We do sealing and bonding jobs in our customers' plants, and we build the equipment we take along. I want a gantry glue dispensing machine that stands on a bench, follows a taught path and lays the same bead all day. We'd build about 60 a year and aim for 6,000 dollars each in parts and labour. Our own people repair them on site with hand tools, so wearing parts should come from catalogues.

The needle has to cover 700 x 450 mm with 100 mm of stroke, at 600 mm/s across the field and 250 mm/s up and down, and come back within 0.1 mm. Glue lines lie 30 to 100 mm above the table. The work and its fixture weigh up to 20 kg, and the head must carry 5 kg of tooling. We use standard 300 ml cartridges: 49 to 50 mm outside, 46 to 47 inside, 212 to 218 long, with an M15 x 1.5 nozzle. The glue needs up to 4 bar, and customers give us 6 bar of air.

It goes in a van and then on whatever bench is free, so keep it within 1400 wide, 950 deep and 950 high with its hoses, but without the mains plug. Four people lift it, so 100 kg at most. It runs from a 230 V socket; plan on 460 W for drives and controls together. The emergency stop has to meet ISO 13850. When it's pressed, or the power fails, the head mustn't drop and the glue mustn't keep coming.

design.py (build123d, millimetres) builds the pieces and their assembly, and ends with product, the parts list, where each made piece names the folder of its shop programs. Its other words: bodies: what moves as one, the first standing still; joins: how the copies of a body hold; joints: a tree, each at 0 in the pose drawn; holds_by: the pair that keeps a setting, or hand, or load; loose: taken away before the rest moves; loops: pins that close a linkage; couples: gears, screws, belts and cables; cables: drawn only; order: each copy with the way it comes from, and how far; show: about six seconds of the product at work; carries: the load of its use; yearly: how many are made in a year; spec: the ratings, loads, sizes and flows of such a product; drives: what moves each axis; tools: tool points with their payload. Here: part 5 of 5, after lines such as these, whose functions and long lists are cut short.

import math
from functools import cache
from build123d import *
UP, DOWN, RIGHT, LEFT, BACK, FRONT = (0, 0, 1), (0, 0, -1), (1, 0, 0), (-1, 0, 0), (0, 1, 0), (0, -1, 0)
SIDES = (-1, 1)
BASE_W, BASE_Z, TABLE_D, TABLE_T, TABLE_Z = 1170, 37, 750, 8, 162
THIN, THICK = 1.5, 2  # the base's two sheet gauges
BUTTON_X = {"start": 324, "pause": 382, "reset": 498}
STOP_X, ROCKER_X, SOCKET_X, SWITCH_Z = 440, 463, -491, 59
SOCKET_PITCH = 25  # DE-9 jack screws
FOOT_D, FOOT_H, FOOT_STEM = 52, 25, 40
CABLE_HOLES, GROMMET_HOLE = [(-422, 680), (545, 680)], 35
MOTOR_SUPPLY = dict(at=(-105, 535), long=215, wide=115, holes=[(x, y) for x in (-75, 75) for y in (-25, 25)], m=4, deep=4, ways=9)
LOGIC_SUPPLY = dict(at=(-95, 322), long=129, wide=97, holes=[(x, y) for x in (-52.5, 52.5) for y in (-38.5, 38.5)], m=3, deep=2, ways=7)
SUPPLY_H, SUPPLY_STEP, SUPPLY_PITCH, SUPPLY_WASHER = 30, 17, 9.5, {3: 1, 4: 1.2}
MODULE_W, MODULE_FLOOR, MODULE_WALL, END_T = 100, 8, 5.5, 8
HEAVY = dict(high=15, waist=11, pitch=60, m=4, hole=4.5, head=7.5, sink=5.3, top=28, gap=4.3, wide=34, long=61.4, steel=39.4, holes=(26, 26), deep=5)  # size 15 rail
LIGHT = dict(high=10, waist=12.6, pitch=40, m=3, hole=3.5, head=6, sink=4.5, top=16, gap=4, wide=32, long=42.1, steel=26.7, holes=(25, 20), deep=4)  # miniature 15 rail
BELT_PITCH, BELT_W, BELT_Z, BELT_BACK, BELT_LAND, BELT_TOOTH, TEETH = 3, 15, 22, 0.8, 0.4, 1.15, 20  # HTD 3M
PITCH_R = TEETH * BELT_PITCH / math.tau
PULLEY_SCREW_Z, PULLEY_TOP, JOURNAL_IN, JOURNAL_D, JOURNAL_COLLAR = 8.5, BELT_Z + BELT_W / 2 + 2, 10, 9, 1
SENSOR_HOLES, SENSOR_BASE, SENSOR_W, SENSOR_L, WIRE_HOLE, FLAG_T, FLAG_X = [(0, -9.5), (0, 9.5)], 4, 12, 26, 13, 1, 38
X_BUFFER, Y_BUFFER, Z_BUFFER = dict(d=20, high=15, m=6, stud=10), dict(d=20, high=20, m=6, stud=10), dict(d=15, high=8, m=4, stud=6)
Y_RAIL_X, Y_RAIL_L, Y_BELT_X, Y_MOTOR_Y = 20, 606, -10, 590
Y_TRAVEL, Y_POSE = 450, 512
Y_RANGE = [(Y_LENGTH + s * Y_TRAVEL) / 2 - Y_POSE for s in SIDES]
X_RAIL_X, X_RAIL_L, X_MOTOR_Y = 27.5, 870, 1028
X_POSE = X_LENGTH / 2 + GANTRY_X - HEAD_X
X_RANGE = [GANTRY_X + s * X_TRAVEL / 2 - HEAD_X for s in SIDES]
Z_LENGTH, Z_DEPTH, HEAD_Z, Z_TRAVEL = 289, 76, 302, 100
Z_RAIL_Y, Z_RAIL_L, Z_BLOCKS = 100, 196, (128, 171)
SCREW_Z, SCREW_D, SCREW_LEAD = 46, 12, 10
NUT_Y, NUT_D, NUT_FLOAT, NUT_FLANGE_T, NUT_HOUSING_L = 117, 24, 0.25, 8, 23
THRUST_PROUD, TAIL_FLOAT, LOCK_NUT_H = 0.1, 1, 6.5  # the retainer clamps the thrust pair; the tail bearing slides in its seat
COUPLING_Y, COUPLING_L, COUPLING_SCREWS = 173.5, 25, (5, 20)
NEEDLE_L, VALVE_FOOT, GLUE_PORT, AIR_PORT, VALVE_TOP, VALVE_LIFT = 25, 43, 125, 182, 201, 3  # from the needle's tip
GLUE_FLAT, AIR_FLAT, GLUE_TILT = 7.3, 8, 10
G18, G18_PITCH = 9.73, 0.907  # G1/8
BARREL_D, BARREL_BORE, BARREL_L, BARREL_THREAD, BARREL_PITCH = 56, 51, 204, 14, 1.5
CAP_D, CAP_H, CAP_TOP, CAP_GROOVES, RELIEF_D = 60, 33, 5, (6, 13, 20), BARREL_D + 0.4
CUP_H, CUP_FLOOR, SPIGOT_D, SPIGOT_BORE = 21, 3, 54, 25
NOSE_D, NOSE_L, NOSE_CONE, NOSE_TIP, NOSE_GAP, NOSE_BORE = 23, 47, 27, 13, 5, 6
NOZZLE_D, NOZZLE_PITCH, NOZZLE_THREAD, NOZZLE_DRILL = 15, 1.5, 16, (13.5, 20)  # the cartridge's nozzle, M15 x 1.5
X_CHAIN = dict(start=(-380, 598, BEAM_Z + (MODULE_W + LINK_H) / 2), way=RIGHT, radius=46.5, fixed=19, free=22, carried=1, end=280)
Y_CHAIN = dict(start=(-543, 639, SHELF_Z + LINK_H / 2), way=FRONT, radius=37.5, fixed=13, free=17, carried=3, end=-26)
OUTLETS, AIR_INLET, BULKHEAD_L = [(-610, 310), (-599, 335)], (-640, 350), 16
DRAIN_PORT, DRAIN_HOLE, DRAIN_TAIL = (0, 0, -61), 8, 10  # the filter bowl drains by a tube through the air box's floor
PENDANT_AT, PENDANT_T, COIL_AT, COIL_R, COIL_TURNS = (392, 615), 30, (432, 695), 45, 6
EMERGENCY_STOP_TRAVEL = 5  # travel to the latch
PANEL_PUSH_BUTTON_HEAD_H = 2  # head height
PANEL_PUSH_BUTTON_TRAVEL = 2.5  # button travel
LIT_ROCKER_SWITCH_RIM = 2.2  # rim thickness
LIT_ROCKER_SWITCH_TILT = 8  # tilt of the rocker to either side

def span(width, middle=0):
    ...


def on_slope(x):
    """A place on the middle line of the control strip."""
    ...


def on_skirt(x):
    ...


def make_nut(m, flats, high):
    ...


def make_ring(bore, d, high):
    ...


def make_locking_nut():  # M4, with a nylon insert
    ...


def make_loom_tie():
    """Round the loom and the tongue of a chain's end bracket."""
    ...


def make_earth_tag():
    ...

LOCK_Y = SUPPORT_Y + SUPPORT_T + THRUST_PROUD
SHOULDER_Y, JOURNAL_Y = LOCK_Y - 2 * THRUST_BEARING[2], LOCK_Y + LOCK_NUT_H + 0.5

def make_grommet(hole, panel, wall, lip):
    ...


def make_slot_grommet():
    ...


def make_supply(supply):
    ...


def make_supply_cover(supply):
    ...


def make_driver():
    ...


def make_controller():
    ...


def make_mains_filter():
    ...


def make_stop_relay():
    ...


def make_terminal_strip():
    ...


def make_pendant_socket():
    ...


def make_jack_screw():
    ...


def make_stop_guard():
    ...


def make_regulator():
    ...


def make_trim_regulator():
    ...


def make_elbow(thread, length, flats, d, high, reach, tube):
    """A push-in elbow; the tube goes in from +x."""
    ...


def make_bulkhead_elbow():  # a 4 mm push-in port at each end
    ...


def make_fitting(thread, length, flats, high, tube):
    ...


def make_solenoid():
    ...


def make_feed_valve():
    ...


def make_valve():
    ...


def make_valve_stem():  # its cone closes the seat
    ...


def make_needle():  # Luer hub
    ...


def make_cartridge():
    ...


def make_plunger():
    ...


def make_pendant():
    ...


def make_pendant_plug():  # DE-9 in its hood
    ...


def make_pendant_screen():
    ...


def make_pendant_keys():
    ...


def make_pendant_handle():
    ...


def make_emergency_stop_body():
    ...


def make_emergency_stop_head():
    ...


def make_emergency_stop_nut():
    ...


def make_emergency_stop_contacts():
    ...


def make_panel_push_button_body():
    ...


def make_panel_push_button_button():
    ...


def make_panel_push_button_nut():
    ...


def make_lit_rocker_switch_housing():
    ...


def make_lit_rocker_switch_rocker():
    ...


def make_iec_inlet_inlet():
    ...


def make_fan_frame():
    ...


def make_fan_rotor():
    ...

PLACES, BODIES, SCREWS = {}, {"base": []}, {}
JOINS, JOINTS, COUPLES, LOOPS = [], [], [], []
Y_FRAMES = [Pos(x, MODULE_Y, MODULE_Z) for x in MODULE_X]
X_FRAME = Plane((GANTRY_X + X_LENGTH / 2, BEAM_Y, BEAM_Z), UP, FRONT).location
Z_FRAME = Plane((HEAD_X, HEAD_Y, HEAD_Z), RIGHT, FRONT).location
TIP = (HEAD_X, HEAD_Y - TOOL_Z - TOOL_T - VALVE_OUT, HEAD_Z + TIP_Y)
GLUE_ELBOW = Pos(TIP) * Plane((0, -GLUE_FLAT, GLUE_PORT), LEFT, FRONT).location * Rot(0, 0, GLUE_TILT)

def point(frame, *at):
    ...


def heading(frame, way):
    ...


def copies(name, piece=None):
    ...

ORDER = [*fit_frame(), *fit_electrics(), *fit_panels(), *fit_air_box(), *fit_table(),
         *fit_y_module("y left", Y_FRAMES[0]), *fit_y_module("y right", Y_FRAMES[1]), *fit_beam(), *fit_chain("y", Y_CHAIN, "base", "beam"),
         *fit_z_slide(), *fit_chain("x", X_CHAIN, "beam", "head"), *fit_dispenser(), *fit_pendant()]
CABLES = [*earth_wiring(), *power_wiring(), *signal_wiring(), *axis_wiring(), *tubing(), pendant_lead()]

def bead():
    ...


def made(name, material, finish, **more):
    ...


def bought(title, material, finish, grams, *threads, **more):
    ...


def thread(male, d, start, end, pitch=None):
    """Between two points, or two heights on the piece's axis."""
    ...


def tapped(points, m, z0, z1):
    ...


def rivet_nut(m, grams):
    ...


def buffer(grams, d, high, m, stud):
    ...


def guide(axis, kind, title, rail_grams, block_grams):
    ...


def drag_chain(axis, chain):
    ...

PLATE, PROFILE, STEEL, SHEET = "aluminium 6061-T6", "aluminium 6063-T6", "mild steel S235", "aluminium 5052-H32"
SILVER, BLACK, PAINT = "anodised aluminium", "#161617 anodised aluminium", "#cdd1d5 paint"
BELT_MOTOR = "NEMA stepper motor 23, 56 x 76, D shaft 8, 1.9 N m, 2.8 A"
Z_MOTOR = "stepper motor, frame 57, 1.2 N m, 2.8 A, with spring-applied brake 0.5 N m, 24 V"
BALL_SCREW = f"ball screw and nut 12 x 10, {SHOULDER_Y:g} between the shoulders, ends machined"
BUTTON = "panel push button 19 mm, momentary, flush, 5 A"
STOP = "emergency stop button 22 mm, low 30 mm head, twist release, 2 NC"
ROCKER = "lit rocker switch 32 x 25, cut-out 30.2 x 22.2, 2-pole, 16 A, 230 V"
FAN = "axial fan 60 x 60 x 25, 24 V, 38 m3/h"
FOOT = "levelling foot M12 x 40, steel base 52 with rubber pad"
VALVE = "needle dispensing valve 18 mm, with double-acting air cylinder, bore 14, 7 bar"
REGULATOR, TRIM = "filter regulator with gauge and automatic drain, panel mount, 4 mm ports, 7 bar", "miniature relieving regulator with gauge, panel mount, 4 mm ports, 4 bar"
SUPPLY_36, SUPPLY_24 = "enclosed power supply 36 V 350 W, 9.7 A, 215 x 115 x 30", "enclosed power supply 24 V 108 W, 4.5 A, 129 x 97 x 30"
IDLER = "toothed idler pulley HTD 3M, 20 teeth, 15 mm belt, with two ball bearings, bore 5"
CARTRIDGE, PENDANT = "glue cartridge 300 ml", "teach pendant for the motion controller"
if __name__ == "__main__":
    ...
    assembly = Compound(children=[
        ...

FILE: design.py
        *copies("Loom tie", make_loom_tie()),  # Loom tie
        *copies("Earth tag", make_earth_tag()),  # Earth tag
        *copies("Earth nut", make_nut(4, 7, 3.2)),  # Earth nut
        *copies("Fan nut", make_locking_nut()),  # Fan nut
        *copies("Grommet", make_grommet(GROMMET_HOLE, TABLE_T, 3.5, 2.5)),  # Grommet
        *copies("Lead grommet", make_grommet(WIRE_HOLE, MODULE_FLOOR, 1, 0.8)),  # Lead grommet
        *copies("Slot grommet", make_slot_grommet()),  # Slot grommet
        *copies("Panel grommet", make_grommet(WIRE_HOLE, THICK, 2, 2)),  # Panel grommet
        *copies("Drain grommet", make_grommet(DRAIN_HOLE, THIN, 1.5, 1.5)),  # Drain grommet
        *copies("Motor supply", make_supply(MOTOR_SUPPLY)),  # Motor supply
        *copies("Motor supply cover", make_supply_cover(MOTOR_SUPPLY)),  # Motor supply cover
        *copies("Motor supply washer", make_ring(4.1, 7, SUPPLY_WASHER[4])),  # Motor supply washer
        *copies("Logic supply", make_supply(LOGIC_SUPPLY)),  # Logic supply
        *copies("Logic supply cover", make_supply_cover(LOGIC_SUPPLY)),  # Logic supply cover
        *copies("Logic supply washer", make_ring(3.1, 5.6, SUPPLY_WASHER[3])),  # Logic supply washer
        *copies("Stepper driver", make_driver()),  # Stepper driver
        *copies("Motion controller", make_controller()),  # Motion controller
        *copies("Stop relay", make_stop_relay()),  # Stop relay
        *copies("Mains filter", make_mains_filter()),  # Mains filter
        *copies("Terminal strip", make_terminal_strip()),  # Terminal strip
        *copies("Mains inlet", make_iec_inlet_inlet()),  # Mains inlet
        *copies("Fan", make_fan_frame()),  # Fan
        *copies("Fan rotor", make_fan_rotor()),  # Fan rotor
        *copies("Button", make_panel_push_button_body()),  # Button
        *copies("Button cap", make_panel_push_button_button()),  # Button cap
        *copies("Button nut", make_panel_push_button_nut()),  # Button nut
        *copies("Stop guard", make_stop_guard()),  # Stop guard
        *copies("Stop button", make_emergency_stop_body()),  # Stop button
        *copies("Stop head", make_emergency_stop_head()),  # Stop head
        *copies("Stop nut", make_emergency_stop_nut()),  # Stop nut
        *copies("Stop contacts", make_emergency_stop_contacts()),  # Stop contacts
        *copies("Power switch", make_lit_rocker_switch_housing()),  # Power switch
        *copies("Power rocker", make_lit_rocker_switch_rocker()),  # Power rocker
        *copies("Pendant socket", make_pendant_socket()),  # Pendant socket
        *copies("Jack screw", make_jack_screw()),  # Jack screw
        *copies("Filter regulator", make_regulator()),  # Filter regulator
        *copies("Filter regulator nut", make_ring(30, 35, 5)),  # Filter regulator nut
        *copies("Barrel regulator", make_trim_regulator()),  # Barrel regulator
        *copies("Barrel regulator nut", make_nut(14, 17, 3)),  # Barrel regulator nut
        *copies("Bulkhead elbow", make_bulkhead_elbow()),  # Bulkhead elbow
        *copies("Bulkhead nut", make_nut(12, 14, 3)),  # Bulkhead nut
        *copies("Solenoid valve", make_solenoid()),  # Solenoid valve
        *copies("Feed valve", make_feed_valve()),  # Feed valve
        *copies("Feed valve nut", make_nut(3, 5.5, 2.4)),  # Feed valve nut
        *copies("Valve", make_valve()),  # Valve
        *copies("Valve stem", make_valve_stem()),  # Valve stem
        *copies("Needle", make_needle()),  # Needle
        *copies("Glue elbow", make_elbow(G18, 4.5, 13, 14, 15, 23.5, 8)),  # Glue elbow
        *copies("Air elbow", make_elbow(5, 4, 8, 10.5, 12, 18.5, 4)),  # Air elbow
        *copies("Air fitting", make_fitting(5, 4, 8, 13, 4)),  # Air fitting
        *copies("Glue fitting", make_fitting(G18, 6, 12, 11, 8)),  # Glue fitting
        *copies("Cartridge", make_cartridge()),  # Cartridge
        *copies("Cartridge plunger", make_plunger()),  # Cartridge plunger
        *copies("Pendant", make_pendant()),  # Pendant
        *copies("Pendant plug", make_pendant_plug()),  # Pendant plug
        *copies("Pendant screen", make_pendant_screen()),  # Pendant screen
        *copies("Pendant keys", make_pendant_keys()),  # Pendant keys
        *copies("Pendant handle", make_pendant_handle()),  # Pendant handle
        *copies("Motor supply screw"),  # Motor supply screw
        *copies("Logic supply screw"),  # Logic supply screw
        *copies("Panel screw"),  # Panel screw
        *copies("Strip screw"),  # Strip screw
        *copies("Board screw"),  # Board screw
        *copies("Fan screw"),  # Fan screw
        *copies("Leg screw"),  # Leg screw
        *copies("Earth screw"),  # Earth screw
        *copies("Table screw"),  # Table screw
        *copies("Post screw"),  # Post screw
        *copies("Plate screw"),  # Plate screw
        *copies("Bracket screw"),  # Bracket screw
        *copies("Y rail screw"),  # Y rail screw
        *copies("Pulley screw"),  # Pulley screw
        *copies("Motor screw"),  # Motor screw
        *copies("Fork screw"),  # Fork screw
        *copies("Anchor screw"),  # Anchor screw
        *copies("Draw screw"),  # Draw screw
        *copies("Sensor screw"),  # Sensor screw
        *copies("Clamp screw"),  # Clamp screw
        *copies("Flag screw"),  # Flag screw
        *copies("Y hanger screw"),  # Y hanger screw
        *copies("Y block screw"),  # Y block screw
        *copies("Module screw"),  # Module screw
        *copies("Y end screw"),  # Y end screw
        *copies("End screw"),  # End screw
        *copies("X rail screw"),  # X rail screw
        *copies("X hanger screw"),  # X hanger screw
        *copies("X block screw"),  # X block screw
        *copies("X stop screw"),  # X stop screw
        *copies("Cover screw"),  # Cover screw
        *copies("Beam screw"),  # Beam screw
        *copies("Wing screw"),  # Wing screw
        *copies("Chain screw"),  # Chain screw
        *copies("Z rail screw"),  # Z rail screw
        *copies("Z block screw"),  # Z block screw
        *copies("Nut screw"),  # Nut screw
        *copies("Retainer screw"),  # Retainer screw
        *copies("Support screw"),  # Support screw
        *copies("Coupling screw"),  # Coupling screw
        *copies("Solenoid screw"),  # Solenoid screw
        *copies("Yoke screw"),  # Yoke screw
        *copies("Tool screw"),  # Tool screw
        *copies("Holder screw"),  # Holder screw
        *copies("Valve screw"),  # Valve screw
        *copies("Barrel holder screw"),  # Barrel holder screw
        *copies("Barrel set screw"),  # Barrel set screw
    ])

product = {
    "name": "Gantry glue dispensing robot",
    "yearly": 60,
    "pieces": {
        **made("Long tube", STEEL, "dark grey paint"),
        **made("Cross tube", STEEL, "dark grey paint"),
        **made("Leg", STEEL, "dark grey paint"),
        **made("Leg pad", STEEL, "dark grey paint"),
        **made("Panel lug", STEEL, "dark grey paint"),
        **made("Floor", SHEET, PAINT),
        **made("Left panel", SHEET, PAINT),
        **made("Right panel", SHEET, PAINT),
        **made("Rear panel", SHEET, PAINT),
        **made("Air box", SHEET, PAINT),
        **made("Air box cover", SHEET, PAINT),
        **made("Front panel", "steel DC01", PAINT),
        **made("Electrical tray", "galvanised steel DX51D", "zinc steel"),
        **made("Interface board", "FR4", "green plastic"),
        **made("Table", PLATE, "#989b9c anodised aluminium"),
        **made("Post", PROFILE, SILVER),
        **made("Y body", PROFILE, SILVER),
        **made("Y cover", PROFILE, SILVER),
        **made("X body", PROFILE, SILVER),
        **made("X cover", PROFILE, SILVER),
        **made("Z body", PROFILE, SILVER),
        **made("Z cover", PROFILE, SILVER),
        **made("Post plate", PLATE, SILVER),
        **made("Shelf", PLATE, SILVER),
        **made("Anchor block", PLATE, SILVER),
        **made("Idler fork", PLATE, SILVER),
        **made("Pulley bracket", PLATE, SILVER),
        **made("Belt bracket", PLATE, SILVER),
        **made("Belt clamp", PLATE, SILVER),
        **made("Y carriage", PLATE, SILVER),
        **made("Left beam foot", PLATE, SILVER),
        **made("Right beam foot", PLATE, SILVER),
        **made("X end plate", PLATE, SILVER),
        **made("X carriage", PLATE, SILVER),
        **made("Z top plate", PLATE, SILVER),
        **made("Z bottom plate", PLATE, SILVER),
        **made("Z saddle", PLATE, SILVER),
        **made("Nut housing", PLATE, SILVER),
        **made("Z yoke", PLATE, SILVER),
        **made("Bearing support", PLATE, SILVER),
        **made("Z motor plate", PLATE, SILVER),
        **made("Tool plate", PLATE, SILVER),
        **made("Upper valve holder", PLATE, SILVER),
        **made("Lower valve holder", PLATE, SILVER),
        **made("Barrel nose", PLATE, SILVER),
        **made("Y end plate", PLATE, "#3a3839 anodised aluminium"),
        **made("Barrel holder", PLATE, BLACK),
        **made("Idler pin", "stainless steel 303", "stainless steel"),
        **made("Pulley journal", "stainless steel 303", "stainless steel"),
        **made("Y flag", "stainless steel 304", "stainless steel"),
        **made("Home flag", "stainless steel 304", "stainless steel"),
        **made("Bearing retainer", "stainless steel 304", "stainless steel"),
        **made("Chain tray", SHEET, SILVER),
        **made("Y chain bracket", STEEL, "zinc steel"),
        **made("X chain bracket", STEEL, "zinc steel"),
        **made("Barrel", PLATE, BLACK, threads=[thread(True, BARREL_D, s * BARREL_L / 2, s * (BARREL_L / 2 - BARREL_THREAD), BARREL_PITCH) for s in SIDES]),
        **made("Barrel cup", PLATE, BLACK, threads=[thread(False, BARREL_D, CUP_FLOOR + 4, CUP_FLOOR + BARREL_THREAD, BARREL_PITCH)]),
        **made("Barrel cap", PLATE, BLACK, threads=[thread(False, BARREL_D, -CAP_TOP - 4, -CAP_TOP - BARREL_THREAD, BARREL_PITCH)]),
        **made("Cap plug", PLATE, SILVER),
        **made("Upper valve clamp", PLATE, SILVER),
        **made("Lower valve clamp", PLATE, SILVER),
        **made("X stop", PLATE, SILVER),
        **made("Tray runner", PLATE, SILVER),
        "Belt motor": bought(BELT_MOTOR, "laminated steel", "black paint", 780),
        "Belt motor rotor": bought(BELT_MOTOR, "steel", "ground steel", 270),
        "Z motor": bought(Z_MOTOR, "laminated steel", "black paint", 720),
        "Z motor rotor": bought(Z_MOTOR, "steel", "ground steel", 180),

        "Pulley": bought("timing pulley HTD 3M, 20 teeth, 15 mm belt, bore 8", "aluminium 6061", "aluminium", 14,
                         thread(False, 4, (3.5, 0, PULLEY_SCREW_Z), (8, 0, PULLEY_SCREW_Z)), thread(False, 4, (0, 3.5, PULLEY_SCREW_Z), (0, 8, PULLEY_SCREW_Z))),
        "Y belt": bought("timing belt HTD 3M, 15 wide, steel cords, open, 1140 long", "rubber", "black rubber", 52, flexible=True),
        "X belt": bought("timing belt HTD 3M, 15 wide, steel cords, open, 2016 long", "rubber", "black rubber", 90, flexible=True),
        "Pulley bearing": {"bought": "BEARING 696"},
        "Pulley bearing ring": {"bought": "BEARING 696"},
        "Idler": bought(IDLER, "aluminium 6061", "aluminium", 6),
        "Idler bearing": bought(IDLER, "bearing steel", "ground steel", 1.8),
        "Idler bearing ring": bought(IDLER, "bearing steel", "ground steel", 0.7),
        "Idler clip": {"bought": "DIN6799 4"},
        "Ball screw": bought(BALL_SCREW, "bearing steel", "bright steel", 135, thread(True, SCREW_D, 2, SHOULDER_Y, SCREW_LEAD), thread(True, 8, LOCK_Y - 1, JOURNAL_Y, 1)),
        "Ball nut": bought(BALL_SCREW, "bearing steel", "grey steel", 125, thread(False, SCREW_D, -NUT_FLANGE_T, 27, SCREW_LEAD)),
        "Thrust bearing": bought("angular contact ball bearing 708 A, 8 x 22 x 7", "bearing steel", "ground steel", 8),
        "Thrust bearing ring": bought("angular contact ball bearing 708 A, 8 x 22 x 7", "bearing steel", "ground steel", 4),
        "Tail bearing": {"bought": "BEARING 696"},
        "Tail bearing ring": {"bought": "BEARING 696"},
        "Bearing nut": bought("self-locking bearing lock nut M8 x 1", "steel", "blackened steel", 5, thread(False, 8, 0, LOCK_NUT_H, 1)),
        "Coupling": bought("flexible beam coupling 20 x 25, bores 6 and 8", "aluminium 7075", "aluminium", 17, *[thread(False, 4, (3, 0, z), (10, 0, z)) for z in COUPLING_SCREWS]),
        "Home sensor": bought("slotted optical sensor, 5 mm gap, 24 V NPN", "PBT", "black plastic", 4),
        **{name: buffer(grams, **size) for name, size, grams in (("Buffer", Z_BUFFER, 4), ("X buffer", X_BUFFER, 12), ("Y buffer", Y_BUFFER, 14))},
        "Dowel": {"bought": "ISO2338 4x16"},
        "Foot": bought(FOOT, "steel", "zinc steel", 170, thread(True, 12, FOOT_H + 5, FOOT_H + FOOT_STEM)),
        "Foot pad": bought(FOOT, "rubber", "black rubber", 24),
        "Foot nut": {"bought": "ISO4035 M12"},
        "Rivet nut M4": rivet_nut(4, 1.2),
        "Rivet nut M6": rivet_nut(6, 3.4),
        "Clinch nut": {"bought": "CLINCH M4"},
        "Small clinch nut": {"bought": "CLINCH M3"},
        "Fixture nut": bought("self-clinching blind nut M5, closed end", "steel", "zinc steel", 2.4, thread(False, 5, -1.4, 8)),
        "Keyhole standoff": bought("self-clinching keyhole pillar, 9 high, for sheet to 2.5", "stainless steel 303", "stainless steel", 3.7),
        "Tray standoff": {"bought": "STANDOFF M4x10"},
        "Board standoff": {"bought": "STANDOFF M3x10"},
        "Earth stud": {"bought": "STUD M4x12"},
        "Weld stud": bought("projection weld stud M4 x 10, head 12", "steel", "copper", 1.8, thread(True, 4, 1, 11)),
        "Earth bar": bought("earth terminal bar, brass, 8 ways, 6 mm2", "brass", "brass", 68),
        "Earth washer": bought("toothed lock washer DIN 6798 A, M4", "steel", "zinc steel", 0.14),
        "Cable tie": bought("nylon tie, 2.5 wide", "pa66", "black plastic", 0.2),
        "Loom tie": bought("nylon tie, 2.5 wide", "pa66", "black plastic", 0.3, flexible=True),
        "Earth tag": bought("crimp ring terminal M4, 2.5 mm2", "copper", "tin", 1),
        "Earth nut": {"bought": "ISO4032 M4"},
        "Fan nut": {"bought": "ISO10511 M4"},
        "Grommet": bought("rubber grommet 35 x 28 x 8", "rubber", "black rubber", 6),
        "Lead grommet": bought("rubber grommet 13 x 11 x 8", "rubber", "black rubber", 0.5),
        "Slot grommet": bought("oval rubber grommet 24 x 12 x 8", "rubber", "black rubber", 0.9),
        "Panel grommet": bought("rubber grommet 13 x 9 x 2", "rubber", "black rubber", 0.8),
        "Drain grommet": bought("rubber grommet 8 x 5 x 1.5", "rubber", "black rubber", 0.3),
        "Motor supply": bought(SUPPLY_36, "aluminium", "aluminium", 760, *tapped(MOTOR_SUPPLY["holes"], MOTOR_SUPPLY["m"], 0, MOTOR_SUPPLY["deep"])),
        "Motor supply cover": bought(SUPPLY_36, "pc", "clear", 2.6),
        "Motor supply washer": bought("high-collar lock ring DIN 7980, M4", "spring steel", "zinc steel", 0.2),
        "Logic supply": bought(SUPPLY_24, "aluminium", "aluminium", 340, *tapped(LOGIC_SUPPLY["holes"], LOGIC_SUPPLY["m"], 0, LOGIC_SUPPLY["deep"])),
        "Logic supply cover": bought(SUPPLY_24, "pc", "clear", 2),
        "Logic supply washer": bought("high-collar lock ring DIN 7980, M3", "spring steel", "zinc steel", 0.1),
        "Stepper driver": bought("two-phase microstep driver DM542, 20 to 50 V, 4.2 A", "aluminium", "black paint", 280),
        "Motion controller": bought("four-channel dispensing motion controller, 24 V 10 W, sourcing outputs", "steel", "dark grey paint", 420),
        "Stop relay": bought("safety relay, flange mount, 24 V, two channels, monitored reset, 3 NO force-guided, 8 A 250 V", "PBT", "yellow plastic", 160),
        "Mains filter": bought("mains filter 250 V 6 A, flange mount", "steel", "tin", 110),
        "Terminal strip": bought("distribution terminal block, two potentials of three bridged poles, 4 mm2, 32 A", "pa6", "white plastic", 23),
        "Mains inlet": bought("IEC appliance inlet C14, 10 A, with fuse, snap-in, 2 mm panel", "pa6", "black plastic", 17),
        "Fan": bought(FAN, "pbt, glass-filled", "black plastic", 38),
        "Fan rotor": bought(FAN, "pbt, glass-filled", "dark grey plastic", 26),
        "Button": bought(BUTTON, "stainless steel 304", "stainless steel", 21.6, thread(True, 19, 0, -16, 1)),
        "Button cap": bought(BUTTON, "stainless steel 304", "stainless steel", 3.6),
        "Button nut": bought(BUTTON, "nickel brass", "nickel", 4.2, thread(False, 19, -2, -5, 1)),
        "Stop guard": bought("guard collar for a 22 mm stop button", "pa6", "#e39a14 plastic", 7),
        "Stop button": bought(STOP, "pa6", "black plastic", 14, thread(True, 22, -13, -0.5, 1.5)),
        "Stop head": bought(STOP, "pa6", "red plastic", 9),
        "Stop nut": bought(STOP, "pa6", "grey plastic", 4, thread(False, 22, -9, -3, 1.5)),
        "Stop contacts": bought(STOP, "pa6", "grey plastic", 28),
        "Power switch": bought(ROCKER, "pa66", "black plastic", 12),
        "Power rocker": bought(ROCKER, "pc", "red plastic", 4),
        "Pendant socket": bought("D-sub socket DE-9, panel mount, M3 nuts", "PBT", "#1f5fae plastic", 8, *tapped([(x, 0) for x in span(SOCKET_PITCH)], 3, 0, -4)),
        "Jack screw": bought("D-sub jack screw M3", "brass", "nickel", 1, thread(True, 3, 0, -6)),
        "Filter regulator": bought(REGULATOR, "aluminium", "black plastic", 190, thread(True, 30, -THIN, 8, 1.5)),
        "Filter regulator nut": bought(REGULATOR, "aluminium", "aluminium", 4, thread(False, 30, 0, 5, 1.5)),
        "Barrel regulator": bought(TRIM, "aluminium", "black plastic", 45, thread(True, 14, -THIN, 6, 1)),
        "Barrel regulator nut": bought(TRIM, "brass", "nickel", 2, thread(False, 14, 0, 3, 1)),
        "Bulkhead elbow": bought("push-in bulkhead elbow M12 x 1, 4 mm tube", "pbt", "black plastic", 14, thread(True, 12, 0, -BULKHEAD_L, 1)),
        "Bulkhead nut": bought("panel nut M12 x 1", "brass", "nickel", 1.4, thread(False, 12, 0, 3, 1)),
        "Solenoid valve": bought("5/2 solenoid valve 24 V 2.4 W, 4 mm push-in ports", "aluminium", "light grey plastic", 60),
        "Feed valve": bought("3/2 solenoid valve 24 V 2.4 W, direct acting, normally closed, 4 mm push-in ports", "aluminium", "light grey plastic", 55),
        "Feed valve nut": {"bought": "ISO4032 M3"},
        "Cap gasket": {"bought": "ORING 40x4", "material": "rubber NBR"},
        "Cap clip": {"bought": "DIN6799 10"},
        "Valve": bought(VALVE, "stainless steel 303", "stainless steel", 260, thread(False, 5, VALVE_TOP, VALVE_TOP - 5),
                        thread(False, G18, (0, -GLUE_FLAT, GLUE_PORT), (0, 5 - GLUE_FLAT, GLUE_PORT), G18_PITCH), thread(False, 5, (0, -AIR_FLAT, AIR_PORT), (0, 4.5 - AIR_FLAT, AIR_PORT))),
        "Valve stem": bought(VALVE, "stainless steel 303", "ground steel", 12),
        "Needle": bought("Luer dispensing tip 14 G", "stainless steel 304", "stainless steel", 1),
        "Glue elbow": bought("push-in elbow G1/8 short, 8 mm tube, swivelling, 10 bar", "pbt", "black plastic", 14, thread(True, G18, 0, -4.5, G18_PITCH)),
        "Air elbow": bought("push-in elbow M5, 4 mm tube, swivelling, 10 bar", "pbt", "black plastic", 5, thread(True, 5, 0, -4)),
        "Air fitting": bought("miniature push-in fitting M5, 4 mm tube, straight, 10 bar", "brass", "nickel", 4, thread(True, 5, 0, -4)),
        "Glue fitting": bought("compression fitting G1/8, 8 mm tube, 10 bar", "stainless steel 303", "stainless steel", 9, thread(True, G18, 0, -6, G18_PITCH)),
        "Cartridge": bought(CARTRIDGE, "HDPE", "white plastic", 340, thread(True, NOZZLE_D, -NOSE_GAP, -18, NOZZLE_PITCH)),
        "Cartridge plunger": bought(CARTRIDGE, "HDPE", "white plastic", 6),
        "Pendant": bought(PENDANT, "ABS", "black plastic", 340),
        "Pendant plug": bought("D-sub plug DE-9 with hood", "ABS", "grey plastic", 16),
        "Pendant screen": bought(PENDANT, "glass", "#3b4250 plastic", 30),
        "Pendant keys": bought(PENDANT, "PC", "#dde6ee plastic", 10),
        "Pendant handle": bought(PENDANT, "ABS", "#e8802e plastic", 8),
        **guide("Y", HEAVY, f"profile rail and carriage 15, standard, {Y_RAIL_L} long, 11.4 kN", 876, 180),
        **guide("X", LIGHT, f"profile rail and carriage miniature 15, standard, {X_RAIL_L} long, 4.61 kN", 920, 59),
        **guide("Z", LIGHT, f"profile rail and carriage miniature 15, standard, {Z_RAIL_L} long, 4.61 kN", 206, 59),
        **drag_chain("X", X_CHAIN),
        **drag_chain("Y", Y_CHAIN),
        **{name: {"bought": f"{standard} M{m}x{length}", "finish": "stainless steel"} for name, (standard, m, length) in SCREWS.items()},
    },
    "bodies": BODIES,
    # Set screws, draw screws and all screws on the moving bodies are set with medium threadlocker, and the fittings' threads with sealant; neither is listed
    "joins": JOINS,
    "joints": [
        {"name": "y", "type": "slide", "on": "base", "moves": "beam", "at": point(Y_FRAMES[0], Y_RAIL_X, Y_POSE, BELT_Z), "axis": BACK, "range": Y_RANGE},
        {"name": "x", "type": "slide", "on": "beam", "moves": "head", "at": point(X_FRAME, -PITCH_R, X_POSE, BELT_Z), "axis": RIGHT, "range": X_RANGE},
        {"name": "z", "type": "slide", "on": "head", "moves": "slide", "at": point(Z_FRAME, 0, NUT_Y, SCREW_Z), "axis": UP, "range": [-Z_TRAVEL, 0]},
        {"name": "valve", "type": "slide", "on": "slide", "moves": "valve stem", "at": point(Pos(TIP), 0, 0, AIR_PORT), "axis": UP, "range": [0, VALVE_LIFT]},
        {"name": "stop", "type": "slide", "on": "base", "moves": "stop head", "at": point(on_slope(STOP_X), 0, 0, 0), "axis": heading(on_slope(STOP_X), DOWN),
         "range": [0, EMERGENCY_STOP_TRAVEL], "holds_by": ["Stop button-1", "Stop head-1"]},
        *[{"name": name, "type": "slide", "on": "base", "moves": name + " button", "at": point(on_slope(x), 0, 0, PANEL_PUSH_BUTTON_HEAD_H), "axis": heading(on_slope(x), DOWN),
           "range": [0, PANEL_PUSH_BUTTON_TRAVEL]} for name, x in BUTTON_X.items()],
        {"name": "power", "type": "hinge", "on": "base", "moves": "rocker", "at": point(on_skirt(ROCKER_X), 0, 0, LIT_ROCKER_SWITCH_RIM / 2), "axis": UP,
         "range": [0, 2 * LIT_ROCKER_SWITCH_TILT], "holds_by": ["Power switch-1", "Power rocker-1"]},
        {"name": "pendant", "type": "slide", "on": "base", "moves": "pendant", "at": [*PENDANT_AT, TABLE_Z], "axis": LEFT, "range": [0, 40], "loose": True},
        *JOINTS,
    ],
    "loops": LOOPS,
    "couples": COUPLES,
    # A stepper gives a third of its holding torque at speed: 66 N on each belt, whose working pull is 135 N. Y has one on each side.
    # Z: 0.36 N m on a lead of 10 gives 200 N; slide and payload turn the screw back with 0.1 N m, against a brake of 0.5 N m. Valve: 5 bar on a bore of 14.
    "drives": [
        {"joint": "y", "by": ["Belt motor-1", "Belt motor rotor-1"], "rated": 66, "peak": 135, "speed": 600},
        {"joint": "y", "by": ["Belt motor-2", "Belt motor rotor-2"], "rated": 66, "peak": 135, "speed": 600},
        {"joint": "x", "by": ["Belt motor-3", "Belt motor rotor-3"], "rated": 66, "peak": 135, "speed": 600},
        {"joint": "z", "by": ["Z motor-1", "Z motor rotor-1"], "rated": 200, "peak": 340, "speed": 250, "brake": True},
        {"joint": "valve", "by": ["Valve-1", "Valve stem-1"], "rated": 70, "peak": 100, "speed": 100},
    ],
    "tools": [{"on": "Tool plate-1", "at": TIP, "payload_kg": 5}],
    "carries": [{"on": ["Table-1"], "newtons": 200}],
    # Mains, 230 V, 4.6 A at most: inlet with its T6.3 A fuse, filter, two-pole rocker, logic supply; from there both poles through the stop relay (8 A) to the motor supply.
    # Earth: inlet to the bar on the frame, and a wire from the bar to each of tray (and on to both supplies), front, rear and side panels, table and beam.
    #   The floor is bonded through the tray's clinched standoffs. Only 24 V and 36 V leave the base.
    # 36 V 9.7 A: motor supply, terminal strip, four drivers of 4.2 A peak. No contact parts them: their 4 mF take 2.4 J of braking before the drivers' 50 V.
    #   Drivers 1 and 2: Y motors, through the table. Driver 3: Z motor, through both chains. Driver 4: X motor, through the Y chain. 2.8 A each on 4 x 0.75 mm2.
    # 24 V 4.5 A: logic supply, interface board, and from the board the controller (0.4 A), stop relay (0.1 A), fan (0.08 A) and four home sensors (0.02 A each).
    #   The stop relay's third path feeds the Z brake (0.3 A), the solenoid and the feed valve (0.1 A each), each switched by the board.
    #   Of the board's two-pole plugs the supply's is JST VH (10 A), the fan's PH (2 A) and the coils' XH (3 A), so no coil's lead fits a header ahead of the stop relay.
    # Stop: each of the button's two closed contacts has a channel of the stop relay, whose paths have two force-guided contacts in series.
    #   Pressing it takes the mains off the motor supply, applies the brake, shuts the valve and vents the barrel; the controller brakes X and Y on the supply's last charge.
    #   The relay pulls in again only on the reset button, and not if a contact has welded.
    # Air: inlet, filter regulator (5 bar), solenoid, both sides of the valve's piston. A branch through the barrel regulator (0 to 4 bar, on its own gauge)
    #   and the feed valve drives the cartridge's plunger; without current the feed valve shuts that branch and vents the barrel.
    # Signals: controller to each driver, to the board, to the start and pause buttons and to the pendant socket.
    "cables": CABLES,
    "order": ORDER,
    "show": bead(),
    "spec": {
        "grams": 81000,
        "volts": 230,
        "watts": 460,
        "flows": [{"of": "glue", "bar": 4, "in": point(GLUE_ELBOW, 20, 0, 15), "out": point(Pos(TIP), 0, 0, 2), "open": {"valve": VALVE_LIFT}, "shut": {"valve": 0}, "bore": 1}],
    },
}
